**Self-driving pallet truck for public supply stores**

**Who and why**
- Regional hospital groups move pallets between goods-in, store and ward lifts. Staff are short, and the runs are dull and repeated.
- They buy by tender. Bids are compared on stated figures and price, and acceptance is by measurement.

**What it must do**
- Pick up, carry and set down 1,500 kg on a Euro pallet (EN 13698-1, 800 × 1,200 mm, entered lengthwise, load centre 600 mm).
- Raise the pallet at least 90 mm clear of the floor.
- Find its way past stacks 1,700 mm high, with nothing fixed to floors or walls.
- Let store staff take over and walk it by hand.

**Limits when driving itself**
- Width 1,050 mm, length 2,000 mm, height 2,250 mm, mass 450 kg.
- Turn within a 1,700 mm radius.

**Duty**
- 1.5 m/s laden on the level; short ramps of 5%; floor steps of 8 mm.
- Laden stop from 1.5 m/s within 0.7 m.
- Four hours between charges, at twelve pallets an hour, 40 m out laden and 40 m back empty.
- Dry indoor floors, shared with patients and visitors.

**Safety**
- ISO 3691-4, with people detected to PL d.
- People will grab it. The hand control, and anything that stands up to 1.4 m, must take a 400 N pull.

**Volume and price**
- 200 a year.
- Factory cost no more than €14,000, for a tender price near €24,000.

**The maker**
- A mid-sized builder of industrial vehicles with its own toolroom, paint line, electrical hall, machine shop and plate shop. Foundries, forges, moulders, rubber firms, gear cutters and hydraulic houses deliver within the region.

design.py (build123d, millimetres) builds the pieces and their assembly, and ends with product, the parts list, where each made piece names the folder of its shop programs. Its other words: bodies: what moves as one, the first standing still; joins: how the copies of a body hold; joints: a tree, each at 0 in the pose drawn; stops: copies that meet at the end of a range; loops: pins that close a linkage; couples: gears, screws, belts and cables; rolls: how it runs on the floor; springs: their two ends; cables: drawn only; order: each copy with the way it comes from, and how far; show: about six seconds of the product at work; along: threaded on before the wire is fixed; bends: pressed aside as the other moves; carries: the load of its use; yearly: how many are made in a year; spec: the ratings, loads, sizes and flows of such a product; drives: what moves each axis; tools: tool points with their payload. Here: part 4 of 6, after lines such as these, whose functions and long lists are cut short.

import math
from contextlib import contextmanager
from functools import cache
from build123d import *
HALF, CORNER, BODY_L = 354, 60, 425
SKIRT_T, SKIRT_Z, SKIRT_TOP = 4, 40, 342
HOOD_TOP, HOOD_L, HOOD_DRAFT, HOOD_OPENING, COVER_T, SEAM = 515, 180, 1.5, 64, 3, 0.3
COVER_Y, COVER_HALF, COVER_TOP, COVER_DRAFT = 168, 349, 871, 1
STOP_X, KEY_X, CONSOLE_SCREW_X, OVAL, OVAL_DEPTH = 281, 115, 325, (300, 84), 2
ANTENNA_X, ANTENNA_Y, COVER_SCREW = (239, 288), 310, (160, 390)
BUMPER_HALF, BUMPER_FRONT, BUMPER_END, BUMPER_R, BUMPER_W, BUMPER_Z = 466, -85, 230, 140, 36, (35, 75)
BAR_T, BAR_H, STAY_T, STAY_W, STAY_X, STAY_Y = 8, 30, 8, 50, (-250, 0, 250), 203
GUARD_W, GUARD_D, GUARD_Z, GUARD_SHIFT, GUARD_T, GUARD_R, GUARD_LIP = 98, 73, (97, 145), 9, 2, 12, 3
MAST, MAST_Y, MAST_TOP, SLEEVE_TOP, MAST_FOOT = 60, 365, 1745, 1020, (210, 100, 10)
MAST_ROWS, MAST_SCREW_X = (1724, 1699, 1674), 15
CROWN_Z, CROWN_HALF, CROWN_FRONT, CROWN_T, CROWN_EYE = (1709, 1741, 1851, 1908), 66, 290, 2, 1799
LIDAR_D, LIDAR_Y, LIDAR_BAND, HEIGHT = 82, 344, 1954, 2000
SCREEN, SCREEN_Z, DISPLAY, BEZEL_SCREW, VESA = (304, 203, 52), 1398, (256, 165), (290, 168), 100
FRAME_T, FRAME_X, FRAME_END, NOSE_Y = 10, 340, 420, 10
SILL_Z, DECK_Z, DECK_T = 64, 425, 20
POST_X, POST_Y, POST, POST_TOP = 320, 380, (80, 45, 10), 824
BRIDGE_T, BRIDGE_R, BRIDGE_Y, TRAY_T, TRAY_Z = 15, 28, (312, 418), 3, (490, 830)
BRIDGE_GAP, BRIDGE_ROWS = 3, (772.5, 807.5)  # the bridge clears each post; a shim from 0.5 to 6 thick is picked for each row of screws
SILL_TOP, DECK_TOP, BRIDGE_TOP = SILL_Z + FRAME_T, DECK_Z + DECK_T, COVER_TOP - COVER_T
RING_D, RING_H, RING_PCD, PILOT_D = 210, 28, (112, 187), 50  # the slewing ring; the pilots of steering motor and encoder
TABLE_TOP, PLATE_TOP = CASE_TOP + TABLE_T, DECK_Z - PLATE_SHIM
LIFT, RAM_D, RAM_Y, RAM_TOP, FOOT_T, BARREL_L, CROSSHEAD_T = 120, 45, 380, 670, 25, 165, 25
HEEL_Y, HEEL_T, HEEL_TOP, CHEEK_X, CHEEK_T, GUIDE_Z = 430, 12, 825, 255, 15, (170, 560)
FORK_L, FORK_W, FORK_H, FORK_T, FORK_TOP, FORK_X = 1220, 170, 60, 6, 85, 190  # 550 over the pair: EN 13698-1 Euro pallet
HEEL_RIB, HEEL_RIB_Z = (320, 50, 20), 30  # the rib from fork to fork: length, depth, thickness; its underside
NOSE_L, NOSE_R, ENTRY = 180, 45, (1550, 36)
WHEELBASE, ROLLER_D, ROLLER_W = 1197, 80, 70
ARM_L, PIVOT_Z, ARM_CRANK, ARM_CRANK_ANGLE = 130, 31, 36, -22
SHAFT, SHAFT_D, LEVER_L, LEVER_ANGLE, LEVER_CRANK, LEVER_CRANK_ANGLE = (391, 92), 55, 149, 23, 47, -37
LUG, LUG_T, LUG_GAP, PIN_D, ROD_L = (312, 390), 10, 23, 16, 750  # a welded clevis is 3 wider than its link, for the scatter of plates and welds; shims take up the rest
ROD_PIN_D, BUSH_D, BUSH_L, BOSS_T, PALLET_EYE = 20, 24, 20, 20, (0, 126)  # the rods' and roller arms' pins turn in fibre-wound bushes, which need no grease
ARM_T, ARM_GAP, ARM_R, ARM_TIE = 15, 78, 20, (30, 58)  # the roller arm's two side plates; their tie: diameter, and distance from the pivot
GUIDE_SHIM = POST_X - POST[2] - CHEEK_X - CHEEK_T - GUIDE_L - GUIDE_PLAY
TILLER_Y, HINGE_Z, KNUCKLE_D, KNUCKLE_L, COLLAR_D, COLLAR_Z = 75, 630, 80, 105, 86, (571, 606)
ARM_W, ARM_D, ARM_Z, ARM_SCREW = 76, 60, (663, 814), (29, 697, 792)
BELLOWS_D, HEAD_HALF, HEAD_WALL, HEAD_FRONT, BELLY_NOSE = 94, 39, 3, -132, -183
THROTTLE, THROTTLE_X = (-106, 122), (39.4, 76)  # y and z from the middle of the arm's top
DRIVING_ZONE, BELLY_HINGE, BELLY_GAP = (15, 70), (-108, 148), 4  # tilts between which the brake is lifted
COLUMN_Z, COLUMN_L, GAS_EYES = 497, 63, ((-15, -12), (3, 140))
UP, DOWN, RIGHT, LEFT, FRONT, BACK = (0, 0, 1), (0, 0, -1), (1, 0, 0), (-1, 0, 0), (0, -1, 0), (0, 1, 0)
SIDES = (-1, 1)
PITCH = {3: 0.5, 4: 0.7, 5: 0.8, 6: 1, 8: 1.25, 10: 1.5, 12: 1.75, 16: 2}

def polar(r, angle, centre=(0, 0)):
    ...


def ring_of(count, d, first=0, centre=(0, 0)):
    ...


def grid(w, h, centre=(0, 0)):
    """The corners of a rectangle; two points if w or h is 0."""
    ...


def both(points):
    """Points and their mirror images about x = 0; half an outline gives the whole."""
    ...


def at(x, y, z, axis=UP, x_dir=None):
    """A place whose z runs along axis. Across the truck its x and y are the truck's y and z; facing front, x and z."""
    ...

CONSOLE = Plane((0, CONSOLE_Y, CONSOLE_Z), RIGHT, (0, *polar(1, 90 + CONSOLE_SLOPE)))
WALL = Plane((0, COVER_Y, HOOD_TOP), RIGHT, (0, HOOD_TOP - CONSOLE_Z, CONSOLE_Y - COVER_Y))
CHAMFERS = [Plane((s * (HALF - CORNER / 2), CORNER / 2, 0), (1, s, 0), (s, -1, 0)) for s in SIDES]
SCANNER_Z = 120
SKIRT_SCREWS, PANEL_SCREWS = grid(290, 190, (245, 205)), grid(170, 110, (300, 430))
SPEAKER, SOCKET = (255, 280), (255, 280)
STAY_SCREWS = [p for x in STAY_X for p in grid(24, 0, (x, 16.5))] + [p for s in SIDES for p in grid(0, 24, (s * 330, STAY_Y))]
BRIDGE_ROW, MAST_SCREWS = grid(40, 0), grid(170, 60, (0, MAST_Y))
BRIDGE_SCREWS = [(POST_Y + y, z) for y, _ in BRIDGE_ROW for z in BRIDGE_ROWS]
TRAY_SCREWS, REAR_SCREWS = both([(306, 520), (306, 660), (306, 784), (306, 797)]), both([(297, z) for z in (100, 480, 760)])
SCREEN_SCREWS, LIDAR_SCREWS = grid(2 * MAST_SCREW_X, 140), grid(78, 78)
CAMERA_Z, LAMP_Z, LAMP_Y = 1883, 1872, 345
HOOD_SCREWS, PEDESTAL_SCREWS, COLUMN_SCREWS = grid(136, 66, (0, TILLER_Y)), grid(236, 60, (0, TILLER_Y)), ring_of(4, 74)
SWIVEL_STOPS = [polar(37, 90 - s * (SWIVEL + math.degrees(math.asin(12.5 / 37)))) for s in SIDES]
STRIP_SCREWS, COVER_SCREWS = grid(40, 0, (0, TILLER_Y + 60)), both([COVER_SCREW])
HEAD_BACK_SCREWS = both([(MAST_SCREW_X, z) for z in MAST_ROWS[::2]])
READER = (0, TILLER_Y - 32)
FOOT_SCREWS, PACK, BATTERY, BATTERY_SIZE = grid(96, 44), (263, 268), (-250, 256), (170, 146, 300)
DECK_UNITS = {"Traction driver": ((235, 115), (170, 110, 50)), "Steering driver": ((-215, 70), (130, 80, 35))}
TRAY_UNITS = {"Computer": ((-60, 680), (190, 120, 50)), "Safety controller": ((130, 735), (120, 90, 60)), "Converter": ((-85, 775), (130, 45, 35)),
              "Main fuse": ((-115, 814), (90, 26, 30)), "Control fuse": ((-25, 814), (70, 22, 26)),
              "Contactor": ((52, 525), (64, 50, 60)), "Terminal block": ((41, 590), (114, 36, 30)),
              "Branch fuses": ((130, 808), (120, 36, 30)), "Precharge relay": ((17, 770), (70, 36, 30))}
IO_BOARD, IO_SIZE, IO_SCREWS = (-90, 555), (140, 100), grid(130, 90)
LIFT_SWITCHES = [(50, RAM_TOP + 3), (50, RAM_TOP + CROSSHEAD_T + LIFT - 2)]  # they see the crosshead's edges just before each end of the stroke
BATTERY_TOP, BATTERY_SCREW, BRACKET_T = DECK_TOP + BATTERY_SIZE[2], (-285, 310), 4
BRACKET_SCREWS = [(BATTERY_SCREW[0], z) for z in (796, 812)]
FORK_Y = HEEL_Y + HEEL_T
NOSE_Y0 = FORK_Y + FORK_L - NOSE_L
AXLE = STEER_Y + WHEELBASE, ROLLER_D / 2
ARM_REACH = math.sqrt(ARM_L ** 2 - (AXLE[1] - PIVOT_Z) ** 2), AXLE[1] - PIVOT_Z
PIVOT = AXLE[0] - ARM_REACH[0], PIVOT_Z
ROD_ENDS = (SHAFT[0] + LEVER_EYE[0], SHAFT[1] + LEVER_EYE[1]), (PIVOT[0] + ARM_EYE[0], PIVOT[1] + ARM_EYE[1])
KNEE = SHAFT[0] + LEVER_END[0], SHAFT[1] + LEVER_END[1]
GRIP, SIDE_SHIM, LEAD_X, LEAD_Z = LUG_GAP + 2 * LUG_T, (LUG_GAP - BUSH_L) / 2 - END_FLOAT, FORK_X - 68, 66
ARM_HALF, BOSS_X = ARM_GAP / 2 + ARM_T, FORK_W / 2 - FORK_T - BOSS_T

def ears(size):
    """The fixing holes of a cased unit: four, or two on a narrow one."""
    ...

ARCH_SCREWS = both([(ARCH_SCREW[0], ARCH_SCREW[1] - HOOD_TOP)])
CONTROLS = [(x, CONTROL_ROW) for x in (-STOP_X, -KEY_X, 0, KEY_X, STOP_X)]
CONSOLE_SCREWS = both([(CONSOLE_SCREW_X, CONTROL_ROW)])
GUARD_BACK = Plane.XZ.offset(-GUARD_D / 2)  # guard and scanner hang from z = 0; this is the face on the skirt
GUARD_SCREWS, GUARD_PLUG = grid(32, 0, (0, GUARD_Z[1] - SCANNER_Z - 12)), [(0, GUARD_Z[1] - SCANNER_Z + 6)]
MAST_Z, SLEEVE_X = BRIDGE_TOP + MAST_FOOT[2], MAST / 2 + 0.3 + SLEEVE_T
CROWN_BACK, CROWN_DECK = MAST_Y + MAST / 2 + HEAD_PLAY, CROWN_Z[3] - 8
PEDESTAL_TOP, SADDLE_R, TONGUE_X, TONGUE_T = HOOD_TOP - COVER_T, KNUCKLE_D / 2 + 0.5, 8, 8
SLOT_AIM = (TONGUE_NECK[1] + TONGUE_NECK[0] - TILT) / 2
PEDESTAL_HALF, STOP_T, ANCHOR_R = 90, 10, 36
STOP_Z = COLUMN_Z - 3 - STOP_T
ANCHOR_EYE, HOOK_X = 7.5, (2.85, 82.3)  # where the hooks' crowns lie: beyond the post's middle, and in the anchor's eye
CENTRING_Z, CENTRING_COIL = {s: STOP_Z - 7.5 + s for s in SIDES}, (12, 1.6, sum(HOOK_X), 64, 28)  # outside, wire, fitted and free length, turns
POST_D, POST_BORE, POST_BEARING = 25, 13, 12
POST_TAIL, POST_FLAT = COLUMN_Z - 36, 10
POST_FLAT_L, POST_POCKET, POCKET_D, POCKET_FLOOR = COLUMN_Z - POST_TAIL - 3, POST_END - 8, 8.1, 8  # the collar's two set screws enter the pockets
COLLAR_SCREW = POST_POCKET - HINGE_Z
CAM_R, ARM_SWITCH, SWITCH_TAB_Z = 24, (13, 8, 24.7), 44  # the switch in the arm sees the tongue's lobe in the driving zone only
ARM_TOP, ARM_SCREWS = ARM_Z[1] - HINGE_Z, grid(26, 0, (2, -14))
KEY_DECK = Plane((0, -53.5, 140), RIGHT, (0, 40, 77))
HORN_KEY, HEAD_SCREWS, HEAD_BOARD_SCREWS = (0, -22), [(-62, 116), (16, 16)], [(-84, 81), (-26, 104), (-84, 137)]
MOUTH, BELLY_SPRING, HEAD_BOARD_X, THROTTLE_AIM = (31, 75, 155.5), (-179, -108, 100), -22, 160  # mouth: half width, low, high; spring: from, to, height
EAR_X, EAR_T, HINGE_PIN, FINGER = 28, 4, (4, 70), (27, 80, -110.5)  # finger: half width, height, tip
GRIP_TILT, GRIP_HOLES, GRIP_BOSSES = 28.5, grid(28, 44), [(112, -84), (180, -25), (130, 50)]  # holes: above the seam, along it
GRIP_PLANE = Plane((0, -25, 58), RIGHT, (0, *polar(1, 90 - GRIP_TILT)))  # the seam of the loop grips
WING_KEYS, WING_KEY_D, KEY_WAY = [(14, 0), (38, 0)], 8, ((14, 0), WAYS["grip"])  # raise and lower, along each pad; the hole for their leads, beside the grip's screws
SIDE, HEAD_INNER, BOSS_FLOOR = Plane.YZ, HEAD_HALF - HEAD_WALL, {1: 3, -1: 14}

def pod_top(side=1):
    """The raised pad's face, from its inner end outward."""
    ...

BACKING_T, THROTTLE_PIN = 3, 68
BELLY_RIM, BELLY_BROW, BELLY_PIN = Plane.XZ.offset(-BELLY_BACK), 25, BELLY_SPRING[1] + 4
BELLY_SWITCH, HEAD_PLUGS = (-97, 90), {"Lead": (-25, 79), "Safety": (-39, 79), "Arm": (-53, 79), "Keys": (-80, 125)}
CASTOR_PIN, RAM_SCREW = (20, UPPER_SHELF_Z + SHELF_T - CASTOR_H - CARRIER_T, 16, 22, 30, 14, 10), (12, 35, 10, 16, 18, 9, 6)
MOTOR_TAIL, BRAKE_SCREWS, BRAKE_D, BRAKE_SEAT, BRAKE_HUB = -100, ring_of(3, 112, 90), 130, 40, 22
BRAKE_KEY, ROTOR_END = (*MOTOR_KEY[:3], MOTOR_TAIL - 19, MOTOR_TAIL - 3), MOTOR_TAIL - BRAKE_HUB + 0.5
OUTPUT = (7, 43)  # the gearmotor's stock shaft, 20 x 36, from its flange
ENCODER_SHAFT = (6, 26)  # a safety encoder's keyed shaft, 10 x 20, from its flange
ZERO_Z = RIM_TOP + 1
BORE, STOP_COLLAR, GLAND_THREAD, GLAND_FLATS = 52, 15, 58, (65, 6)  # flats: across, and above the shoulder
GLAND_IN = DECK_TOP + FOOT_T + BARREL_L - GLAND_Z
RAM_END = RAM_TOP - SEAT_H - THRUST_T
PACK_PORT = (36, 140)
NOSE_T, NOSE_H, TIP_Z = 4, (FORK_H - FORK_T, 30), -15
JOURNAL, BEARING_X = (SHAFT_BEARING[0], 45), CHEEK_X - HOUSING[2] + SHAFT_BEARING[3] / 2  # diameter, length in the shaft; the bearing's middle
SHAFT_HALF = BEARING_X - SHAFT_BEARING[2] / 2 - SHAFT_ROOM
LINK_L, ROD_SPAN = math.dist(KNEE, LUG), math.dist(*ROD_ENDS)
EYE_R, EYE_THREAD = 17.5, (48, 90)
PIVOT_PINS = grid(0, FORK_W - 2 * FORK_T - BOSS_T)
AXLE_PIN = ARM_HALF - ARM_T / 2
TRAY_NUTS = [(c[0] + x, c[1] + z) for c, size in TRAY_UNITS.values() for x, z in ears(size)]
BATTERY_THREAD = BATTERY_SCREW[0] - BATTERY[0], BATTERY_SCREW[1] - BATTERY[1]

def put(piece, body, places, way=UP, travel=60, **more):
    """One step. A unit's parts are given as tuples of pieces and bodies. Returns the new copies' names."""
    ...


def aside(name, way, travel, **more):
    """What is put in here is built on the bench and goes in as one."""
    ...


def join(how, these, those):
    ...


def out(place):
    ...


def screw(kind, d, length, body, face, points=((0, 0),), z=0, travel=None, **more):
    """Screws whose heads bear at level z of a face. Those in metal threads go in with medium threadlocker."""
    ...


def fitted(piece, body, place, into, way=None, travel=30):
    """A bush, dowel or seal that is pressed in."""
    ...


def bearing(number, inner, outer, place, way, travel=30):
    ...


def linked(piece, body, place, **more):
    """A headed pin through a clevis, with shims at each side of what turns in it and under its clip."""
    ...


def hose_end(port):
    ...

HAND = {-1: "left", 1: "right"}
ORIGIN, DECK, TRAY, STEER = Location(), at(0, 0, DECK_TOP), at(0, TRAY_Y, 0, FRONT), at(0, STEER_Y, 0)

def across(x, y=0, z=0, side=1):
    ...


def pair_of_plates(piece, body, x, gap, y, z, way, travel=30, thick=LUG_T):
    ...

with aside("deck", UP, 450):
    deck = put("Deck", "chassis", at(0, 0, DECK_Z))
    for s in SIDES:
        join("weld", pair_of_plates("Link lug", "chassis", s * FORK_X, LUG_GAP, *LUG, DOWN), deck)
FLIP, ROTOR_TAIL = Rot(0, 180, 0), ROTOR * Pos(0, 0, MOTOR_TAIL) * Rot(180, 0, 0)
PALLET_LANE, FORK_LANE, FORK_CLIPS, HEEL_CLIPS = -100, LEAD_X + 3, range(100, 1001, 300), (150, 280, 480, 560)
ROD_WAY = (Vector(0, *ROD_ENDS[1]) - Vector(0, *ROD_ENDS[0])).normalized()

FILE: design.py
with aside("fork frame", BACK, 250):
    forks = []
    heel = put("Heel plate", "forks", at(0, FORK_Y, 0, FRONT))
    cheeks = put("Cheek", "forks", [across(-CHEEK_X - CHEEK_T), across(CHEEK_X)], FRONT)
    crosshead = put("Crosshead", "forks", at(0, RAM_Y, RAM_TOP), FRONT)
    gussets = put("Crosshead gusset", "forks", [across(x, HEEL_Y, RAM_TOP) for x in (-56, 44)], FRONT, 100)
    rib = put("Heel rib", "forks", at(0, HEEL_Y, HEEL_RIB_Z), FRONT)
    join("weld", cheeks + crosshead + gussets + rib, heel)
    join("weld", gussets, crosshead)
    for s in SIDES:
        x = s * FORK_X
        with aside(HAND[s] + " fork", BACK, 30):
            fork = put("Fork", "forks", at(x, FORK_Y, 0))
            bosses = pair_of_plates("Pivot boss", "forks", x, 2 * BOSS_X, *PIVOT, DOWN, 60, BOSS_T)
            ribs = put("Fork rib", "forks", [across(x + a, FORK_Y, FORK_TOP - FORK_T) for a in (-58, 50)], DOWN, 80)
            tip = put("Nose top", "forks", at(x, NOSE_Y0, FORK_TOP - FORK_T), BACK)
            lugs = pair_of_plates("Entry lug", "forks", x, LUG_GAP, *ENTRY, DOWN)
            band = put("Nose band", "forks", at(x, NOSE_Y0, FORK_TOP - FORK_T), DOWN)
        join("weld", bosses + ribs + tip + band + heel, fork)
        join("weld", lugs + band, tip)
        join("weld", ribs, heel)
        forks += fork
    for s, cheek, fork in zip(SIDES, cheeks, forks):
        x, hand = s * FORK_X, HAND[s]
        arm, rod, roller = hand + " roller arm", hand + " push rod", hand + " load roller"
        with aside(hand + " shaft bearing", (-s, 0, 0), 30):
            housing = put("Bearing housing", "forks", across(s * CHEEK_X, *SHAFT, s))
            join("press", bearing("GE 25", "levers", "forks", across(s * BEARING_X, *SHAFT, s), (-s, 0, 0))[1:], housing)
        join("glue", housing, [cheek])
        fitted("Heel grommet", "forks", at(s * LEAD_X, FORK_Y, LEAD_Z, BACK), heel, travel=20)
        join("glue", put("Cable clip", "forks", [at(s * FORK_LANE, FORK_Y + y, FORK_TOP - FORK_T, DOWN) for y in FORK_CLIPS], DOWN, 70), [fork])
        join("glue", put("Cable clip", "forks", [at(s * LEAD_X, HEEL_Y, z, FRONT) for z in HEEL_CLIPS], FRONT, 20), heel)
        put("Tip sensor", "forks", at(x, FORK_Y + FORK_L - 0.5, FORK_TOP - FORK_T + TIP_Z, FRONT), FRONT, 15)
        put("Entry roller", hand + " entry roller", across(x, *ENTRY), DOWN)
        linked("Link pin", "forks", at(x - s * GRIP / 2, *ENTRY, (s, 0, 0), UP))
        with aside(arm, DOWN, 90):
            tie = put("Arm tie", arm, across(x, *(p + v * ARM_TIE[1] / ARM_L for p, v in zip(PIVOT, ARM_REACH))))
            plates = pair_of_plates("Roller arm", arm, x, ARM_GAP, *PIVOT, DOWN, 60, ARM_T)
            join("weld", plates, tie)
            for end, plate in zip(SIDES, plates):
                fitted("Bush 20x15", arm, across(x + end * ARM_GAP / 2, *PIVOT, end), [plate])
            with aside(roller, DOWN, 80):
                core, _ = put(("Load roller", "Roller tyre"), (roller, roller), across(x, *AXLE))
                for end in SIDES:
                    join("press", bearing(6204, arm, roller, across(x + end * (ROLLER_W / 2 - 14), *AXLE, end), (end, 0, 0))[1:], [core])
            put("Bearing spacer", arm, [across(x + end * (ROLLER_W / 2 + 0.1), *AXLE, end) for end in SIDES], DOWN)
            axle = put("Roller axle", arm, across(x, *AXLE, -s), (s, 0, 0), 115)
            fitted("Spring pin 5x36", arm, at(x - s * AXLE_PIN, AXLE[0], AXLE[1] - 18), axle, travel=45)
            with aside(rod, FRONT, 50):
                put("Push rod", rod, at(x, *(Vector(*ROD_ENDS[0]) + Vector(*ROD_ENDS[1])).multiply(0.5).to_tuple()[:2], tuple(ROD_WAY)))
                for end, way in zip(ROD_ENDS, (ROD_WAY, -ROD_WAY)):
                    with aside(f"{rod} end {end[0]:.0f}", -way, 30):
                        eye = put("Eye bolt", rod, at(x, *end, tuple(way)))
                        if end == ROD_ENDS[0]:
                            fitted("Bush 20x20", rod, across(x - BUSH_L / 2, *end), eye)
                        put("Lock nut M16", rod, at(x, *end, tuple(way)) * Pos(0, 0, (ROD_SPAN - ROD_L) / 2 - 11.4), way, 40)
                        put("Lock washer", rod, at(x, *end, tuple(way)) * Pos(0, 0, (ROD_SPAN - ROD_L) / 2 - 3.4), way, 35)
            put("Trunnion sleeve", rod, [across(x + end * (BUSH_L + 1) / 2, *ROD_ENDS[1], end) for end in SIDES], UP, 40)
            put("Trunnion", rod, across(x, *ROD_ENDS[1]), (s, 0, 0), 115)
            for end, plate in zip(SIDES, plates):
                fitted("Bush 20x15", arm, across(x + end * ARM_GAP / 2, *ROD_ENDS[1], end), [plate])
        put("Pivot shims", "forks", [across(x + end * BOSS_X, *PIVOT, -end) for end in SIDES], DOWN, 40)
        pivot = put("Pivot pin", "forks", across(x, *PIVOT), (s, 0, 0), FORK_W + 5)
        fitted("Spring pin 5x32", "forks", [at(x + a, PIVOT[0], PIVOT[1] + 16, DOWN) for _, a in PIVOT_PINS], pivot, travel=40)
    with aside("cross shaft", UP, 150):
        cross = put("Cross shaft", "levers", across(0, *SHAFT))
        for s in SIDES:
            for x in (FORK_X - GRIP / 2, FORK_X + LUG_GAP / 2):
                join("weld", put("Lever", "levers", across(x if s > 0 else -x - LUG_T, *SHAFT), (s, 0, 0), 100), cross)
    for s in SIDES:
        x, link = s * FORK_X, HAND[s] + " link"
        put("Shaft shims", "levers", across(s * SHAFT_HALF, *SHAFT, s), DOWN, 60)
        put("Journal", "levers", across(s * SHAFT_HALF, *SHAFT, s), (s, 0, 0), 75)
        fitted("Spring pin 6x55", "levers", at(s * (SHAFT_HALF - 25), SHAFT[0] + SHAFT_D / 2, SHAFT[1], FRONT), cross, travel=60)
        linked("Rod pin", "levers", across(x - s * GRIP / 2, *ROD_ENDS[0], s))
        with aside(link, UP, 50):
            eye = put("Link", link, at(x, *KNEE, RIGHT, (0, LUG[0] - KNEE[0], LUG[1] - KNEE[1])))
            fitted("Bush 16x20", link, [across(x - 10, *end) for end in (KNEE, LUG)], eye)
        linked("Link pin", "levers", across(x - s * GRIP / 2, *KNEE, s))
    put("Pallet sensor", "forks", at(PALLET_EYE[0], FORK_Y - 0.5, PALLET_EYE[1], FRONT), path=[[0, -15, 0], [0, 0, 60], [0, -200, 0]])
    join("glue", put("Cable clip", "forks", [at(PALLET_LANE, HEEL_Y, z, FRONT) for z in HEEL_CLIPS[1:]], FRONT, 20), heel)
for s in SIDES:
    linked("Link pin", "chassis", across(s * (FORK_X - GRIP / 2), *LUG, s), path=[[0, -100, 0], [0, 0, -420]])
    for level, z in zip(("lower", "upper"), GUIDE_Z):
        seat = across(s * (CHEEK_X + CHEEK_T), POST_Y, z, s)
        put(("Guide hub", "Guide roller"), ("forks", f"{HAND[s]} {level} guide roller"), seat * Pos(0, 0, GUIDE_SHIM), UP, POST_TOP - z + 40)
        put("Guide shims", "forks", seat, UP, POST_TOP - z + 40)
        screw("Cap screw", 16, 35, "forks", across(s * CHEEK_X, POST_Y, z, -s), path=[[-s * 150, 0, 0], [0, -45, 0], [0, 0, -200 if z < DECK_Z else 300]])
put("Ram screw", "forks", at(0, RAM_Y, RAM_END + RAM_SCREW[1]))  # keeps the forks on the ram, and clamps nothing

# Power pack and electronics
with aside("tray", UP, 400):
    tray = put("Tray", "chassis", TRAY * Pos(0, 0, -TRAY_T))
    board = TRAY * Pos(*IO_BOARD, 0)
    fitted("Standoff", "chassis", [board * Pos(x, z, -TRAY_T) for x, z in IO_SCREWS], tray, BACK, 15)
    fitted("Clinch nut M5", "chassis", [TRAY * Pos(x, z, -TRAY_T) * FLIP for x, z in TRAY_NUTS], tray, travel=10)
    put("IO board", "chassis", board * Pos(0, 0, 12 - TRAY_T), FRONT)
    screw("Button screw", 3, 6, "chassis", board, IO_SCREWS, 13.6 - TRAY_T)
    for name, (centre, size) in TRAY_UNITS.items():
        put(name, "chassis", TRAY * Pos(*centre, 0), FRONT)
        screw("Button screw", 5, 8, "chassis", TRAY * Pos(*centre, 0), ears(size), 3)
    put("Lift switch", "chassis", [TRAY * Pos(x, z, -6.5) for x, z in LIFT_SWITCHES], FRONT, 15)
screw("Button screw", 5, 10, "chassis", TRAY, [p for p in TRAY_SCREWS if p[1] < 700])
put("Power pack", "chassis", at(*PACK, DECK_TOP), UP, 400)
screw("Cap screw", 8, 20, "chassis", DECK, grid(132, 80, PACK), 6)
hose_end(across(PACK[0] - 55, PACK[1] + PACK_PORT[0], DECK_TOP + PACK_PORT[1], -1))
fitted("Dowel 12x24", "chassis", [DECK * Pos(x, y, -14) for x, y in grid(120, 0, BATTERY)], deck)
for name, (centre, size) in DECK_UNITS.items():
    put(name, "chassis", DECK * Pos(*centre, 0) * Rot(0, 0, 180))
    screw("Button screw", 5, 10, "chassis", DECK * Pos(*centre, 0), ears(size), 3)
bridge = put("Bridge", "chassis", ORIGIN, BACK, 150)
for s in SIDES:
    put("Bridge shim", "chassis", [across(s * POST_X, POST_Y, z, s) for z in BRIDGE_ROWS], BACK, 80)
    screw("Sunk screw", 8, 30, "chassis", at(s * (POST_X + BRIDGE_GAP + BRIDGE_T), 0, 0, (s, 0, 0), (0, s, 0)), [(s * y, z) for y, z in BRIDGE_SCREWS])

fitted("Bridge grommet", "chassis", at(0, MAST_Y, BRIDGE_TOP - BRIDGE_T, DOWN), bridge, travel=20)

# Tiller column
COLUMN = at(0, TILLER_Y, COLUMN_Z)
put("Ring reader", "chassis", at(*READER, DECK_TOP))
screw("Cap screw", 4, 12, "chassis", DECK, grid(38, 0, READER), 4)
with aside("tiller column", UP, 100):
    column = put("Column", "chassis", COLUMN)
    join("press", bearing(6005, "tiller post", "chassis", COLUMN, DOWN)[1:], column)
    put("Post sleeve", "tiller post", COLUMN)
    join("press", bearing(6005, "tiller post", "chassis", COLUMN * Pos(0, 0, COLUMN_L - POST_BEARING), UP)[1:], column)
    post = put("Tiller post", "tiller post", at(0, TILLER_Y, POST_TAIL), UP, 110)
    put("Post spacer", "tiller post", COLUMN * Pos(0, 0, -3), DOWN)
    put("Swivel stop", "tiller post", at(0, TILLER_Y, STOP_Z), DOWN)
    put("Post nut", "tiller post", at(0, TILLER_Y, STOP_Z - 12), DOWN)
    put("Spring post", "tiller post", at(0, TILLER_Y + ANCHOR_R, STOP_Z), DOWN, 15)
    join("glue", put("Magnet ring", "tiller post", at(0, TILLER_Y, POST_TAIL), DOWN), post)  # retaining compound
    swivel_stops = screw("Cap screw", 8, 8, "chassis", COLUMN * FLIP, SWIVEL_STOPS)
    put("Pedestal", "chassis", at(0, TILLER_Y, DECK_TOP), UP, 150)
    screw("Sunk screw", 5, 12, "chassis", at(0, TILLER_Y, PEDESTAL_TOP), COLUMN_SCREWS)
    for s in SIDES:
        put("Spring anchor", "chassis", across(s * PEDESTAL_HALF, TILLER_Y + ANCHOR_R, CENTRING_Z[s], s), (-s, 0, 0), 15)
        put("Centring spring", "chassis", across(s * HOOK_X[1], TILLER_Y + ANCHOR_R, CENTRING_Z[s], -s), BACK, 50)
screw("Cap screw", 6, 16, "chassis", DECK, PEDESTAL_SCREWS, 5)

# Skirt, bumper, battery and covers. The battery lifts out once the upper cover and the two brackets over it are off
with aside("skirt", FRONT, 450):
    put("Skirt", "chassis", ORIGIN)
    for s, face in zip(SIDES, CHAMFERS):
        here = face.location * Pos(s * GUARD_SHIFT, GUARD_Z[1], GUARD_D / 2) * Rot(90, 0, 0) * Rot(0, 0, 180)
        with aside(HAND[s] + " scanner guard", face.z_dir, 60):
            back = put("Guard back", "chassis", here * GUARD_BACK.location, face.z_dir)
            band = put("Scanner guard", "chassis", here, face.z_dir)
            join("weld", back + put("Guard lid", "chassis", here), band)
        put("Scanner", "chassis", here, DOWN)
        screw("Button screw", 5, 12, "chassis", face.location * Pos(s * GUARD_SHIFT, SCANNER_Z + 12, -SKIRT_T) * FLIP, grid(32, 0))
put("Charging socket", "chassis", across(HALF, *SOCKET), RIGHT)
screw("Sunk screw", 4, 16, "chassis", across(HALF, *SOCKET), grid(64, 0), 3)
with aside("bumper", DOWN, 80):
    bar = put("Bumper bar", "chassis", at(0, 0, sum(BUMPER_Z) / 2))
    stays = put("Front stay", "chassis", [at(x, STAY_SCREWS[0][1], SILL_Z - STAY_T) for x in STAY_X])
    stays += put("Side stay", "chassis", [at(s * STAY_SCREWS[-1][0], STAY_Y, SILL_Z - STAY_T, UP, (0, s, 0)) for s in SIDES])
    join("weld", stays, bar)
    join("glue", put("Safety edge", "chassis", at(0, 0, sum(BUMPER_Z) / 2), FRONT, 330), bar)
screw("Cap screw", 8, 16, "chassis", at(0, 0, SILL_Z - STAY_T, DOWN, LEFT), STAY_SCREWS)
put("Hood", "chassis", ORIGIN, FRONT, 200)
put("Hood strip", "chassis", at(0, 0, PEDESTAL_TOP), UP, 100)
screw("Button screw", 4, 8, "chassis", at(0, 0, HOOD_TOP), HOOD_SCREWS + STRIP_SCREWS)
put("Battery", "chassis", at(*BATTERY, DECK_TOP), UP, 440)
put("Battery bracket", "chassis", at(BATTERY_SCREW[0], 0, 0), UP, 100)
screw("Cap screw", 6, 12, "chassis", at(*BATTERY_SCREW, BATTERY_TOP + BRACKET_T))
screw("Button screw", 5, 16, "chassis", TRAY, BRACKET_SCREWS, BRACKET_T, 120)
for x, row in CONSOLE_SCREWS:
    with aside(HAND[x / abs(x)] + " console bracket", UP, 100):
        bracket = put("Console bracket", "chassis", at(math.copysign(CONSOLE_SCREW_X + TRAY_SCREWS[0][0], x) / 2, 0, 0))
        fitted("Clinch nut M5", "chassis", CONSOLE.location * Pos(x, row, -COVER_T - 3) * FLIP, bracket, travel=10)
screw("Button screw", 5, 12, "chassis", TRAY, [p for p in TRAY_SCREWS if p[1] > 700], 3, 120)
with aside("upper cover", UP, 400):
    cover = put("Upper cover", "chassis", ORIGIN)
    join("glue", put("Arch frame", "chassis", WALL.location * Pos(0, 0, -COVER_T), BACK), cover)  # solvent cement
    for (x, row), name in zip(CONTROLS, ("Stop", "Key", "Stop", "Start", "Stop")):
        here = CONSOLE.location * Pos(x, row, -OVAL_DEPTH * (abs(x) < OVAL[0] / 2))
        stem, _ = put((name + " switch", name + " button"), ("chassis", "chassis"), here, CONSOLE.z_dir)
        put("Control nut", "chassis", here * Pos(0, 0, -COVER_T - 4), -CONSOLE.z_dir, 45)
        join("clamp", put("Contact block", "chassis", here, -CONSOLE.z_dir, 30), [stem])
    join("glue", put("Antenna", "chassis", [at(x, ANTENNA_Y, COVER_TOP - COVER_T, DOWN) for x in ANTENNA_X], DOWN, 20), cover)
screw("Button screw", 5, 8, "chassis", CONSOLE.location, CONSOLE_SCREWS)
screw("Button screw", 5, 12, "chassis", at(0, 0, COVER_TOP), COVER_SCREWS)
put("Arched panel", "chassis", WALL.location, path=[[0, -20, 0], [0, 0, 400]])
screw("Tapping screw", 2.9, 9.5, "chassis", WALL.location, ARCH_SCREWS)
put("Rear panel", "chassis", at(0, FRAME_END + 2, 0, FRONT), UP, 850)
screw("Button screw", 5, 8, "chassis", at(0, FRAME_END + 2, 0, BACK, LEFT), REAR_SCREWS)
for s in SIDES:
    side = at(s * HALF, 0, 0, (s, 0, 0), (0, s, 0))
    put(HAND[s].title() + " panel", "chassis", side * Pos(0, 0, -SKIRT_T), (s, 0, 0))
    screw("Sunk screw", 5, 12, "chassis", side, [(s * y, z) for y, z in PANEL_SCREWS + SKIRT_SCREWS])

# Mast, screen and head
with aside("mast", UP, 60):
    foot = put("Mast foot", "chassis", at(0, MAST_Y, BRIDGE_TOP))
    mast = put("Mast", "chassis", at(0, MAST_Y, MAST_Z))
    halves = [put("Mast sleeve", "chassis", at(0, MAST_Y, MAST_Z, UP, (s, 0, 0)), (0, s, 0))[0] for s in SIDES]
    gussets = put("Mast gusset", "chassis", [at(s * SLEEVE_X, MAST_Y + 4 * s, MAST_Z, (0, -s, 0), (s, 0, 0)) for s in SIDES])
    join("weld", gussets, foot + halves)
    join("weld", foot + mast, halves)
screw("Cap screw", 8, 20, "chassis", at(0, 0, MAST_Z), MAST_SCREWS)
SCREEN_AT = at(0, MAST_Y - MAST / 2, SCREEN_Z, FRONT)
put("Screen case", "chassis", SCREEN_AT, FRONT)
screw("Button screw", 5, 8, "chassis", SCREEN_AT, SCREEN_SCREWS, 2)
fitted("Screen grommet", "chassis", SCREEN_AT * Pos(0, 0, 2), mast)
put("Touch panel", "chassis", SCREEN_AT, FRONT)
screw("Button screw", 4, 10, "chassis", SCREEN_AT * FLIP, grid(VESA, VESA))
put("Screen bezel", "chassis", SCREEN_AT * Pos(0, 0, SCREEN[2]), FRONT)
screw("Sunk screw", 3, 8, "chassis", SCREEN_AT, grid(*BEZEL_SCREW), SCREEN[2] + 3)
fitted("Mast plug", "chassis", at(0, MAST_Y, MAST_TOP), mast)
with aside("mast head", UP, 95):
    walls = put("Head front", "chassis", ORIGIN)
    flanks = put("Head left", "chassis", ORIGIN, BACK) + put("Head right", "chassis", ORIGIN, BACK)
    for s, flank in zip(SIDES, flanks):
        fitted("Clinch nut M4", "chassis", [across(s * (CROWN_HALF - CROWN_T), *p, -s) for p in grid(44, 0, (LAMP_Y, LAMP_Z))], [flank], travel=10)
    walls += put("Head back", "chassis", at(0, CROWN_BACK + CROWN_T, 0, FRONT), BACK)
    join("weld", flanks, walls)  # TIG, on a mandrel of the mast's size, and dressed flush
    join("weld", put("Lidar plate", "chassis", at(0, LIDAR_Y, CROWN_DECK)), flanks + walls)
    put("Camera", "chassis", at(0, CROWN_FRONT, CAMERA_Z, FRONT), FRONT)
    screw("Button screw", 4, 10, "chassis", at(0, CROWN_FRONT + CROWN_T, CAMERA_Z, BACK), grid(44, 0))
    for s in SIDES:
        put("Side lamp", "chassis", across(s * CROWN_HALF, LAMP_Y, LAMP_Z, s), (s, 0, 0))
        screw("Cap screw", 4, 12, "chassis", across(s * CROWN_HALF, LAMP_Y, LAMP_Z, s), grid(44, 0), 8)
    put(("Lidar", "Lidar window"), ("chassis", "chassis"), at(0, LIDAR_Y, CROWN_DECK + 4))
    screw("Sunk screw", 4, 10, "chassis", at(0, LIDAR_Y, CROWN_DECK + 8), LIDAR_SCREWS)
screw("Button screw", 4, 8, "chassis", at(0, MAST_Y - MAST / 2 - CROWN_T, MAST_ROWS[0], FRONT), grid(2 * MAST_SCREW_X, 0))
put("Head shim", "chassis", at(0, CROWN_BACK, 0, FRONT), DOWN, 90)
screw("Button screw", 4, 10, "chassis", at(0, CROWN_BACK + CROWN_T, 0, BACK, LEFT), HEAD_BACK_SCREWS)

# Tiller
HINGE, HEAD = at(0, TILLER_Y, HINGE_Z), at(0, TILLER_Y, ARM_Z[1])
GAS_WAY = Vector(0, GAS_EYES[1][0] - GAS_EYES[0][0], GAS_EYES[1][1] - GAS_EYES[0][1]).normalized()
join("press", put("Bellows", "chassis", at(0, TILLER_Y, HOOD_TOP), UP, 100), column)  # its cuff is stretched over the column
with aside("tiller", UP, 40):
    collar = put("Collar", "tiller post", HINGE)
    tongues = put("Tongue", "tiller post", [HINGE * across(x) for x in (-TONGUE_X - TONGUE_T, TONGUE_X)])
    join("weld", tongues, collar)
    with aside("tiller arm", (0, *polar(1, 90 + SLOT_AIM)), 80):
        knuckle = put("Knuckle", "tiller", HINGE * across(0) * Rot(0, 0, SLOT_AIM))
        arm = put("Tiller arm", "tiller", HINGE)
        tabs = put("Arm tab", "tiller", [at(0, TILLER_Y - ARM_D / 2 + 6, z, FRONT) for z in ARM_SCREW[1:]], FRONT)
        tabs += put("Switch tab", "tiller", HINGE * Pos(0, 0, SWITCH_TAB_Z), UP, 150)
        join("weld", knuckle + tabs, arm)
    put("Arm switch", "tiller", HINGE * Pos(*ARM_SWITCH), UP, 170)
    put(("Gas spring rod", "Gas spring tube"), ("gas spring rod", "gas spring tube"), HINGE * at(0, *GAS_EYES[0], tuple(GAS_WAY)), GAS_WAY, 210)
    fitted("Dowel 8x32", "tiller post", HINGE * across(-16, *GAS_EYES[0]), tongues, travel=80)
    fitted("Dowel 8x75", "tiller", HINGE * across(-37.5, *GAS_EYES[1]), arm, travel=80)
    for s in SIDES:
        with aside(HAND[s] + " knuckle cap", (s, 0, 0), 45):
            cap = put("Knuckle cap", "tiller", HINGE * across(0, side=s))
            fitted("Bush 12x20", "tiller", HINGE * across(s * (TONGUE_X + TONGUE_T + 0.6), side=s), cap, (-s, 0, 0))
        join("press", cap, knuckle)
    fitted("Dowel 12x100", "tiller post", HINGE * across(-50), tongues, travel=110)
    put("Arm cover", "tiller", HINGE * at(0, 2 - ARM_D / 2, 0, FRONT), FRONT, 20)
    screw("Button screw", 3, 6, "tiller", at(0, TILLER_Y - ARM_D / 2, 0, FRONT), both([(ARM_SCREW[0], z) for z in ARM_SCREW[1:]]))
    with aside("tiller head", UP, 40):
        throttles, aim = [], (0, *polar(1, THROTTLE_AIM))

        def half_head(s):
            put("Head shell " + HAND[s], "tiller", HEAD)
            throttles.extend(put("Throttle", "throttle", HEAD * at(s * THROTTLE_X[0], *THROTTLE, (s, 0, 0), aim), (s, 0, 0), 15))
            seam, (upper, lower) = HEAD * GRIP_PLANE.location, "AB"[::s]
            with aside(HAND[s] + " grip", (s, 0, 0), 20):
                base = put("Grip base " + lower, "tiller", seam * FLIP)
                put("Grip plate", "tiller", seam * at(s * (HEAD_HALF + HEAD_WALL + 0.5), 0, 0, (s, 0, 0), UP), GRIP_PLANE.z_dir)
                shell = put("Grip shell " + upper, "tiller", seam, GRIP_PLANE.z_dir)
                join("weld", shell, base)  # ultrasonic
                screw("Tapping screw", 3.5, 13, "tiller", seam * FLIP, [(-s * x, y) for x, y in GRIP_BOSSES], HEAD_WALL, 40)
                deck_of_keys = seam * pod_top(s).location
                join("snap", put("Wing key", "tiller", [deck_of_keys * Pos(*p, 0) for p in WING_KEYS], out(deck_of_keys), 15), shell)
            wall = seam * at(s * HEAD_INNER, 0, 0, (-s, 0, 0), UP)
            backing = put("Grip backing", "tiller", wall, (-s, 0, 0), 40)
            screw("Button screw", 5, 16, "tiller", wall, GRIP_HOLES, BACKING_T)
            fitted("Grip grommet", "tiller", wall * Pos(*KEY_WAY[0], BACKING_T), backing, travel=20)

        half_head(-1)
        BOARD_AT = HEAD * across(HEAD_BOARD_X)
        with aside("tiller board", RIGHT, 70):
            board = put("Tiller board", "tiller", BOARD_AT)
            sensor, sensor_rotor = put(("Throttle sensor", "Throttle rotor"), ("tiller", "throttle"), HEAD * at(HEAD_BOARD_X + 1.6, *THROTTLE, RIGHT, aim), RIGHT)
            join("solder", [sensor, put(("Belly switch", "Switch lever"), ("tiller", "tiller"), BOARD_AT * Pos(*BELLY_SWITCH, 1.6), RIGHT)[0]], board)
        screw("Tapping screw", 2.9, 9.5, "tiller", BOARD_AT, HEAD_BOARD_SCREWS, 1.6)
        with aside("belly button", RIGHT, 80):
            button = put("Belly button", "belly button", HEAD)
            put("Belly spring", "tiller", HEAD * at(0, BELLY_SPRING[0], BELLY_SPRING[2], BACK), BACK, 80)
            fitted("Spring pin 2x14", "belly button", HEAD * across(-7, BELLY_PIN, BELLY_SPRING[2]), button)
            put("Dowel 4x70", "tiller", HEAD * across(-HINGE_PIN[1] / 2, *BELLY_HINGE), RIGHT, 75)
        square = put("Throttle shaft", "throttle", HEAD * at(0, *THROTTLE, RIGHT, aim), RIGHT, 160)
        put("Tiller key", "tiller", HEAD * KEY_DECK.location * Pos(*HORN_KEY, 0), RIGHT, 30)
        with aside("right half of the head", RIGHT, 80):
            half_head(1)
        join("press", [sensor_rotor], square)
        for s, throttle in zip(SIDES, throttles):
            fitted("Spring pin 2x14", "throttle", HEAD * at(s * THROTTLE_PIN, *THROTTLE, aim) * Pos(0, 0, -7), [throttle, *square])
        screw("Tapping screw", 3.5, 16, "tiller", HEAD * across(3), HEAD_SCREWS, travel=55)
    for s in SIDES:
        screw("Tapping screw", 4.2, 16, "tiller", HEAD * at(s * ARM_W / 2, 0, 0, (s, 0, 0), (0, s, 0)), [(s * y, z) for y, z in ARM_SCREWS])
for s in SIDES:
    screw("Set screw", 8, 35, "tiller post", HINGE * across(s * (POCKET_FLOOR + 35), 0, COLLAR_SCREW, s))


# ---------------------------------------------------------------- product
S355, S235, DC01, C45, ALLOY = "structural steel S355", "mild steel S235", "steel DC01", "steel C45", "alloy steel 42CrMo4"
GEAR_STEEL, FREE_CUTTING, ALU, ALU_SHEET = "case-hardening steel 16MnCr5", "free-cutting steel 11SMnPb30", "aluminium 6061-T6", "aluminium 5052-H32"
BLACK, DARK, GREY, ZINC = "#303030 paint", "#333333 plastic", "#c4c4c4 plastic", "zinc steel"


def made(name, material, finish, **more):
    return {name: {"folder": name.lower().replace(" ", "_"), "material": material, "finish": finish, **more}}


def thread(male, d, pitch, start, end):
    return {"male": male, "d": d, "pitch": pitch, "from": list(start), "to": list(end)}


def shoulder_thread(_, long, d, tail, *__):
    return thread(True, d, PITCH[d], (0, 0, -long), (0, 0, -long - tail))


def inside(points, d, mouth, floor):
    return [thread(False, d, PITCH[d], (x, y, mouth), (x, y, floor)) for x, y in points]


pieces = {
    **made("Sill", S355, BLACK),
    **made("Nose plate", S355, BLACK),
    **made("Side frame", S355, BLACK),
    **made("Left post", S355, BLACK),
    **made("Right post", S355, BLACK),
    **made("Castor shelf", S355, BLACK),
    **made("Upper shelf", S355, BLACK),
    **made("Deck", S355, BLACK),
    **made("Link lug", S355, BLACK),
    **made("Heel plate", S355, BLACK),
    **made("Heel rib", S355, BLACK),
    **made("Cheek", S355, BLACK),
    **made("Crosshead", S355, BLACK),
    **made("Crosshead gusset", S355, BLACK),
    **made("Fork rib", S355, BLACK),
    **made("Pivot boss", S355, BLACK),
    **made("Nose top", S355, BLACK),
    **made("Entry lug", S355, BLACK),
    **made("Cross shaft", S355, BLACK),
    **made("Lever", S355, BLACK),
    **made("Link", S355, BLACK),
    **made("Arm tie", S355, BLACK),
    **made("Trunnion", ALLOY, "blackened steel"),
    **made("Roller arm", S355, BLACK),
    **made("Cylinder foot", S355, BLACK),
    **made("Cylinder barrel", S355, BLACK, threads=[thread(False, GLAND_THREAD, 1.5, (0, 0, BARREL_L - 8), (0, 0, BARREL_L - 26))]),
    **made("Castor carrier", S355, BLACK),
    **made("Fork", S355, BLACK),
    **made("Steering plate", S355, "blackened steel"),
    **made("Bridge", S235, BLACK),
    **made("Pedestal", S355, BLACK),
    **made("Front stay", S355, BLACK),
    **made("Side stay", S355, BLACK),
    **made("Nose band", S235, BLACK),
    **made("Bumper bar", S235, BLACK),
    **made("Mast foot", S235, BLACK),
    **made("Mast sleeve", S235, BLACK),
    **made("Mast gusset", S235, BLACK),
    **made("Mast", S235, BLACK),
    **made("Skirt", S235, BLACK),
    **made("Left panel", S235, BLACK),
    **made("Right panel", S235, BLACK),
    **made("Collar", S235, BLACK),
    **made("Tongue", S235, BLACK),
    **made("Knuckle", S235, BLACK),
    **made("Knuckle cap", S235, BLACK),
    **made("Tiller arm", S235, BLACK),
    **made("Arm tab", S235, BLACK),
    **made("Switch tab", S235, BLACK),
    **made("Lidar plate", S235, BLACK),
    **made("Rear panel", DC01, BLACK),
    **made("Scanner guard", DC01, BLACK),
    **made("Guard lid", DC01, BLACK),
    **made("Guard back", DC01, BLACK),
    **made("Head front", DC01, BLACK),
    **made("Head back", DC01, BLACK),
    **made("Head left", DC01, BLACK),
    **made("Head right", DC01, BLACK),
    **made("Head shim", DC01, ZINC),
    **made("Arm cover", DC01, BLACK),
    **made("Console bracket", S235, ZINC),
    **made("Battery bracket", S235, ZINC),
    **made("Throttle shaft", S235, ZINC),
    **made("Grip plate", S235, ZINC),
    **made("Grip backing", S235, ZINC),
    **made("Swivel stop", S355, ZINC),
    **made("Hood", "ABS", GREY),
    **made("Hood strip", "ABS", GREY),
    **made("Upper cover", "ABS", GREY),
    **made("Arched panel", "ABS", GREY),
    **made("Arch frame", "ABS", GREY),
    **made("Tray", ALU_SHEET, "aluminium"),
    **made("Screen case", ALU_SHEET, BLACK),
    **made("Screen bezel", ALU_SHEET, BLACK),

    **made("Gear case", ALU, "aluminium"),
    **made("Gear lid", ALU, "aluminium"),
    **made("Column", ALU, "aluminium"),
    **made("Wheel shaft", ALLOY, "blackened steel"),
    **made("Link pin", ALLOY, "blackened steel"),
    **made("Rod pin", ALLOY, "blackened steel"),
    **made("Eye bolt", ALLOY, "blackened steel", threads=[thread(True, 16, 2, *[(0, 0, z) for z in EYE_THREAD])]),
    **made("Pivot pin", ALLOY, "blackened steel"),
    **made("Roller axle", ALLOY, "blackened steel"),
    **made("Journal", ALLOY, "blackened steel"),
    **made("Tiller post", ALLOY, "blackened steel"),
    **made("Final gear", GEAR_STEEL, "steel"),
    **made("First gear", GEAR_STEEL, "steel"),
    **made("Lay shaft", GEAR_STEEL, "steel"),
    **made("Motor pinion", GEAR_STEEL, "steel"),
    **made("Steering pinion", GEAR_STEEL, "steel"),
    **made("Turntable", ALLOY, "steel"),
    **made("Push rod", C45, BLACK),
    **made("Ram", C45, "chrome"),
    **made("Gland", "ductile iron", "blackened steel", threads=[thread(True, GLAND_THREAD, 1.5, (0, 0, 6), (0, 0, GLAND_IN - 11))]),
    **made("Gear spacer", FREE_CUTTING, ZINC),
    **made("End washer", FREE_CUTTING, ZINC),
    **made("Pinion washer", FREE_CUTTING, ZINC),
    **made("Bearing spacer", FREE_CUTTING, ZINC),
    **made("Post sleeve", FREE_CUTTING, ZINC),
    **made("Post spacer", FREE_CUTTING, ZINC),
    **made("Encoder gear", C45, "steel"),
    **made("Entry roller", "PA6", "white plastic"),
    **made("Bellows", "rubber NBR", "black rubber"),
    **made("Head shell left", "PA6-GF30", "#2b2b2b plastic"),
    **made("Head shell right", "PA6-GF30", "#2b2b2b plastic"),
    **made("Grip shell A", "PA6-GF30", "#2b2b2b plastic"),
    **made("Grip shell B", "PA6-GF30", "#2b2b2b plastic"),
    **made("Grip base A", "PA6-GF30", "#2b2b2b plastic"),
    **made("Grip base B", "PA6-GF30", "#2b2b2b plastic"),
    **made("Throttle", "ABS", "#e6b012 plastic"),
    **made("Belly button", "ABS", "#e2202e plastic"),
    **made("Castor spring", "spring steel", "blackened steel"),
    **made("Belly spring", "spring steel", "blackened steel"),
    **made("Centring spring", "spring steel", "blackened steel"),
    **made("IO board", "FR4", "green plastic"),
    **made("Tiller board", "FR4", "green plastic"),
    **made("Bearing housing", C45, "blackened steel"),
    **made("Trunnion sleeve", FREE_CUTTING, ZINC),
    **made("Encoder washer", FREE_CUTTING, ZINC),
    **made("Bridge shim", S235, ZINC),
    "Traction motor": {"bought": "48 V 1.57 kW servo motor, 130 frame, 5 N m at 3000 rpm, with safety encoder and shaft ends to order", "finish": DARK, "material": "aluminium", "grams": 6300, "threads": inside(BRAKE_SCREWS, 6, MOTOR_TAIL, MOTOR_TAIL + 12)},
    "Traction rotor": {"bought": "48 V 1.57 kW servo motor, 130 frame, 5 N m at 3000 rpm, with safety encoder and shaft ends to order", "finish": "steel", "material": "steel", "grams": 2600, "threads": inside([(0, 0)], 5, 106.5, 90) + inside([(0, 0)], 5, ROTOR_END, ROTOR_END + 16)},
    "Brake": {"bought": "spring-applied brake 24 V 30 W, 23 N m", "finish": "steel", "material": "steel", "grams": 2300},
    "Brake disc": {"bought": "spring-applied brake 24 V 30 W, 23 N m", "finish": "steel", "material": "steel", "grams": 250},
    "Wheel centre": {"bought": "polyurethane drive wheel 230 x 70, 1120 kg", "finish": DARK, "material": "cast iron", "grams": 4700},
    "Drive tyre": {"bought": "polyurethane drive wheel 230 x 70, 1120 kg", "finish": "#262626 rubber", "material": "TPU", "grams": 1200},
    "Slewing inner ring": {"bought": "crossed roller slewing ring 90 x 210 x 28, sealed", "finish": "steel", "material": "steel", "grams": 1700},
    "Slewing outer ring": {"bought": "crossed roller slewing ring 90 x 210 x 28, sealed", "finish": "steel", "material": "steel", "grams": 3400, "threads": inside(ring_of(6, RING_PCD[1]), 8, RING_H, 4)},
    "Steering motor": {"bought": "48 V 400 W servo gearmotor, 1.27 N m at 3000 rpm, planetary 35:1, output in taper roller bearings for 5.5 kN at mid-shaft, with encoder", "finish": DARK, "material": "aluminium", "grams": 3500},
    "Steering output": {"bought": "48 V 400 W servo gearmotor, 1.27 N m at 3000 rpm, planetary 35:1, output in taper roller bearings for 5.5 kN at mid-shaft, with encoder", "finish": "steel", "material": "steel", "grams": 500, "threads": inside([(0, 0)], 5, OUTPUT[1], OUTPUT[1] - 16)},
    "Steering encoder": {"bought": "absolute multiturn encoder 24 V CANopen Safety, 58 mm, keyed shaft", "finish": "aluminium", "material": "aluminium", "grams": 260},
    "Encoder shaft": {"bought": "absolute multiturn encoder 24 V CANopen Safety, 58 mm, keyed shaft", "finish": "steel", "material": "steel", "grams": 60, "threads": inside([(0, 0)], 4, ENCODER_SHAFT[1], ENCODER_SHAFT[1] - 10)},
    "Castor plate": {"bought": "swivel plate castor, polyurethane wheel 80 x 36, 250 kg", "finish": ZINC, "material": "steel", "grams": 350},
    "Castor fork": {"bought": "swivel plate castor, polyurethane wheel 80 x 36, 250 kg", "finish": ZINC, "material": "steel", "grams": 480},
    "Castor wheel": {"bought": "swivel plate castor, polyurethane wheel 80 x 36, 250 kg", "finish": "#262626 rubber", "material": "TPU", "grams": 380},
    "Load roller": {"bought": "polyurethane load roller 80 x 70 for 6204 bearings", "finish": "steel", "material": "steel", "grams": 620},
    "Roller tyre": {"bought": "polyurethane load roller 80 x 70 for 6204 bearings", "finish": "#8c1f24 rubber", "material": "TPU", "grams": 190},
    "Guide hub": {"bought": "combined track roller bearing 62.5, with adjustable thrust pad", "finish": "steel", "material": "steel", "grams": 300, "threads": inside([(0, 0)], 16, 0, 28)},
    "Guide roller": {"bought": "combined track roller bearing 62.5, with adjustable thrust pad", "finish": "steel", "material": "steel", "grams": 400},
    "Gas spring rod": {"bought": "gas spring 8/18, 450 N, 30 stroke", "finish": "chrome", "material": "steel", "grams": 50},
    "Gas spring tube": {"bought": "gas spring 8/18, 450 N, 30 stroke", "finish": BLACK, "material": "steel", "grams": 90},
    "Throttle sensor": {"bought": "hollow-shaft potentiometer 5k with centring spring", "finish": DARK, "material": "PA6", "grams": 6},
    "Throttle rotor": {"bought": "hollow-shaft potentiometer 5k with centring spring", "finish": "white plastic", "material": "acetal (POM)", "grams": 1},
    "Belly switch": {"bought": "lever microswitch 24 V 1 A, one NO and one positive-opening NC contact", "finish": DARK, "material": "PA6", "grams": 2},
    "Switch lever": {"bought": "lever microswitch 24 V 1 A, one NO and one positive-opening NC contact", "finish": "steel", "material": "spring steel", "grams": 0.1, "flexible": True},
    "Lidar": {"bought": "2D navigation lidar 24 V 10 W, 360 degrees, Ethernet", "finish": DARK, "material": "aluminium", "grams": 620},
    "Lidar window": {"bought": "2D navigation lidar 24 V 10 W, 360 degrees, Ethernet", "finish": "#e0374c plastic", "material": "PC", "grams": 60},
    "Stop switch": {"bought": "22 mm emergency stop switch, two NC contacts, 60 V 6 A", "finish": "#b8323e plastic", "material": "PA6", "grams": 45, "threads": [thread(True, 22, 1, (0, 0, 0), (0, 0, -20))]},
    "Stop button": {"bought": "22 mm emergency stop switch, two NC contacts, 60 V 6 A", "finish": "#b01e2e plastic", "material": "PC", "grams": 20},
    "Start switch": {"bought": "22 mm start and reset switch, lit, 24 V", "finish": "chrome", "material": "brass", "grams": 45, "threads": [thread(True, 22, 1, (0, 0, 0), (0, 0, -20))]},
    "Start button": {"bought": "22 mm start and reset switch, lit, 24 V", "finish": "#5fae5a plastic", "material": "PC", "grams": 15},
    "Key switch": {"bought": "22 mm mode selector switch, lit, 24 V", "finish": "#454b52 plastic", "material": "PA6", "grams": 35, "threads": [thread(True, 22, 1, (0, 0, 0), (0, 0, -20))]},
    "Key button": {"bought": "22 mm mode selector switch, lit, 24 V", "finish": "#1596a5 plastic", "material": "PC", "grams": 5},
    "Control nut": {"bought": "panel nut M22 x 1", "finish": ZINC, "material": "brass", "grams": 6, "threads": [thread(False, 22, 1, (0, 0, 0), (0, 0, 4))]},
    "Contact block": {"bought": "clip-on contact block for 22 mm switches, two contacts, plug-in lead", "finish": DARK, "material": "PA6", "grams": 25},
    "6204 inner ring": {"bought": "BEARING 6204"},
    "6204 outer ring": {"bought": "BEARING 6204"},
    "6005 inner ring": {"bought": "BEARING 6005"},
    "6005 outer ring": {"bought": "BEARING 6005"},
    "6004 inner ring": {"bought": "BEARING 6004"},
    "6004 outer ring": {"bought": "BEARING 6004"},
    "32007 inner ring": {"bought": "taper roller bearing 32007", "finish": "steel", "material": "steel", "grams": 150},
    "32007 outer ring": {"bought": "taper roller bearing 32007", "finish": "steel", "material": "steel", "grams": 75},
    "32005 inner ring": {"bought": "taper roller bearing 32005", "finish": "steel", "material": "steel", "grams": 75},
    "32005 outer ring": {"bought": "taper roller bearing 32005", "finish": "steel", "material": "steel", "grams": 40},
    "Shaft seal": {"bought": "radial lip seal 42 x 65 x 8", "finish": "black rubber", "material": "rubber NBR", "grams": 20},
    "Bore cap": {"bought": "rubber-coated end cap 47 x 8", "finish": "black rubber", "material": "rubber NBR", "grams": 12},
    "Lay cap": {"bought": "rubber-coated end cap 35 x 8", "finish": "black rubber", "material": "rubber NBR", "grams": 8},
    "Rod seal": {"bought": "hydraulic U-cup rod seal 45 x 53 x 5.8", "finish": "blue rubber", "material": "TPU", "grams": 4},
    "Wiper": {"bought": "rod wiper seal 45 x 53 x 4", "finish": "black rubber", "material": "rubber NBR", "grams": 3},
    "Gland O-ring": {"bought": "ORING 57x2"},
    "Wear ring": {"bought": "bronze-filled PTFE rod guide strip 9.5 x 1.5, cut to length", "finish": "#8a5a2b plastic", "material": "PTFE", "grams": 6, "flexible": True},
    "Bonded seal": {"bought": "bonded seal washer M14, 14.7 x 21 x 1.5", "finish": ZINC, "material": "steel", "grams": 2},
    "Ball washer": {"bought": "spherical washer and seat DIN 6319 C and D, 17 x 30, hardened", "finish": "blackened steel", "material": "steel", "grams": 13},
    "Ball seat": {"bought": "spherical washer and seat DIN 6319 C and D, 17 x 30, hardened", "finish": "blackened steel", "material": "steel", "grams": 16},
    "Thrust washer": {"bought": "steel-backed PTFE thrust washer 16 x 30 x 2", "finish": "steel", "material": "steel", "grams": 7},
    "Hose fitting": {"bought": "hydraulic hose fitting M14 x 1.5, 250 bar", "finish": ZINC, "material": "steel", "grams": 45, "threads": [thread(True, 14, 1.5, (0, 0, 0), (0, 0, -11))]},
    "Power pack": {"bought": "hydraulic power pack 48 V 0.8 kW: motor, relay, gear pump, 1 l tank, check, 140 bar relief and 24 V lowering valves", "finish": DARK, "material": "aluminium", "grams": 9500, "threads": [thread(False, 14, 1.5, (-55, *PACK_PORT), (-43, *PACK_PORT))]},
    "Battery": {"bought": "LiFePO4 battery pack 48 V 23 Ah, 100 A peak, with protection board, thermistors and a switched charging port", "finish": "#2f4f7a paint", "material": "steel", "grams": 15000, "threads": inside([BATTERY_THREAD], 6, BATTERY_SIZE[2], BATTERY_SIZE[2] - 12)},
    "Traction driver": {"bought": "servo driver 48 V, 50 A rated, 120 A peak, 24 V logic supply, CANopen, safe torque off, encoder output, emergency reverse input", "finish": "aluminium", "material": "aluminium", "grams": 1100},
    "Steering driver": {"bought": "servo driver 48 V, 12 A rated, 36 A peak, 24 V logic supply, CANopen, safe torque off, encoder output", "finish": "aluminium", "material": "aluminium", "grams": 400},
    "Computer": {"bought": "navigation controller 24 V 25 W with inertial sensor, Ethernet, CAN and WLAN", "finish": "aluminium", "material": "aluminium", "grams": 1200},
    "Converter": {"bought": "isolated DC/DC converter 48 V to 24 V 200 W with 10 A fuse", "finish": "aluminium", "material": "aluminium", "grams": 350},
    "Safety controller": {"bought": "safety controller 24 V 5 W, PL d, with speed, direction and angle monitoring", "finish": "#e6c212 plastic", "material": "PC", "grams": 350},
    "Main fuse": {"bought": "bolt-down fuse 70 A 80 V in its holder", "finish": DARK, "material": "PA6", "grams": 90},
    "Control fuse": {"bought": "blade fuse 10 A 58 V in its holder", "finish": DARK, "material": "PA6", "grams": 30},
    "Branch fuses": {"bought": "three-way holder with MIDI fuses 30 A, 20 A and 30 A, 58 V", "finish": DARK, "material": "PA6", "grams": 120},
    "Precharge relay": {"bought": "precharge module 48 V: relay with 24 V coil and 47 ohm 25 W resistor", "finish": DARK, "material": "PA6", "grams": 70},
    "Contactor": {"bought": "main contactor 48 V 100 A, 24 V coil with suppressor", "finish": DARK, "material": "PA6", "grams": 400},
    "Terminal block": {"bought": "two-pole distribution terminal block 125 A", "finish": DARK, "material": "PA6", "grams": 120},
    "Speaker": {"bought": "voice alarm speaker 24 V 5 W", "finish": DARK, "material": "ABS", "grams": 120},
    "Charging socket": {"bought": "charging socket 48 V 50 A, two finger-safe poles and pilot contacts", "finish": DARK, "material": "PA6", "grams": 110},
    "Scanner": {"bought": "safety laser scanner 24 V 4 W, 275 degrees", "finish": DARK, "material": "aluminium", "grams": 480, "threads": [thread(False, 5, 0.8, (x, GUARD_D / 2 - GUARD_T, z), (x, GUARD_D / 2 - GUARD_T - 10, z)) for x, z in GUARD_SCREWS]},
    "Safety edge": {"bought": "pressure-sensitive safety edge 36 x 40, 24 V, made to length", "finish": "#161616 rubber", "material": "rubber EPDM", "grams": 1300},
    "Camera": {"bought": "3D obstacle camera 24 V 4 W", "finish": DARK, "material": "aluminium", "grams": 220, "threads": inside(grid(44, 0), 4, 0, 10)},
    "Side lamp": {"bought": "LED warning lamp 24 V 3 W", "finish": DARK, "material": "aluminium", "grams": 70},
    "Touch panel": {"bought": "12 inch touch screen 24 V 12 W, VESA 100", "finish": "#2c5487 plastic", "material": "aluminium", "grams": 1500, "threads": inside(grid(VESA, VESA), 4, 2, 14) + inside(grid(*BEZEL_SCREW), 3, SCREEN[2], SCREEN[2] - 8)},
    "Antenna": {"bought": "self-adhesive flat WLAN antenna 40 x 22, plug-in lead", "finish": "black plastic", "material": "ABS", "grams": 8},
    "Tiller key": {"bought": "sealed key switch 24 V", "finish": "#e6b012 plastic", "material": "PC", "grams": 6},
    "Wing key": {"bought": "sealed snap-in key switch 24 V, for an 8 hole in a 3 wall", "finish": "#e6b012 plastic", "material": "PC", "grams": 2},
    "Zero switch": {"bought": "inductive proximity sensor M8, 24 V", "finish": "chrome", "material": "brass", "grams": 20, "threads": [thread(True, 8, 1, (0, 0, 0), (0, 0, PLATE_TOP - ZERO_Z))]},
    "Lift switch": {"bought": "inductive proximity sensor M8, 24 V, short, range 3 mm", "finish": "chrome", "material": "brass", "grams": 18, "threads": [thread(True, 8, 1, (0, 0, 0), (0, 0, 6.5))]},
    "Tip sensor": {"bought": "photoelectric sensor M12, 24 V", "finish": "chrome", "material": "brass", "grams": 30, "threads": [thread(True, 12, 1, (0, 0, 0), (0, 0, 6))]},
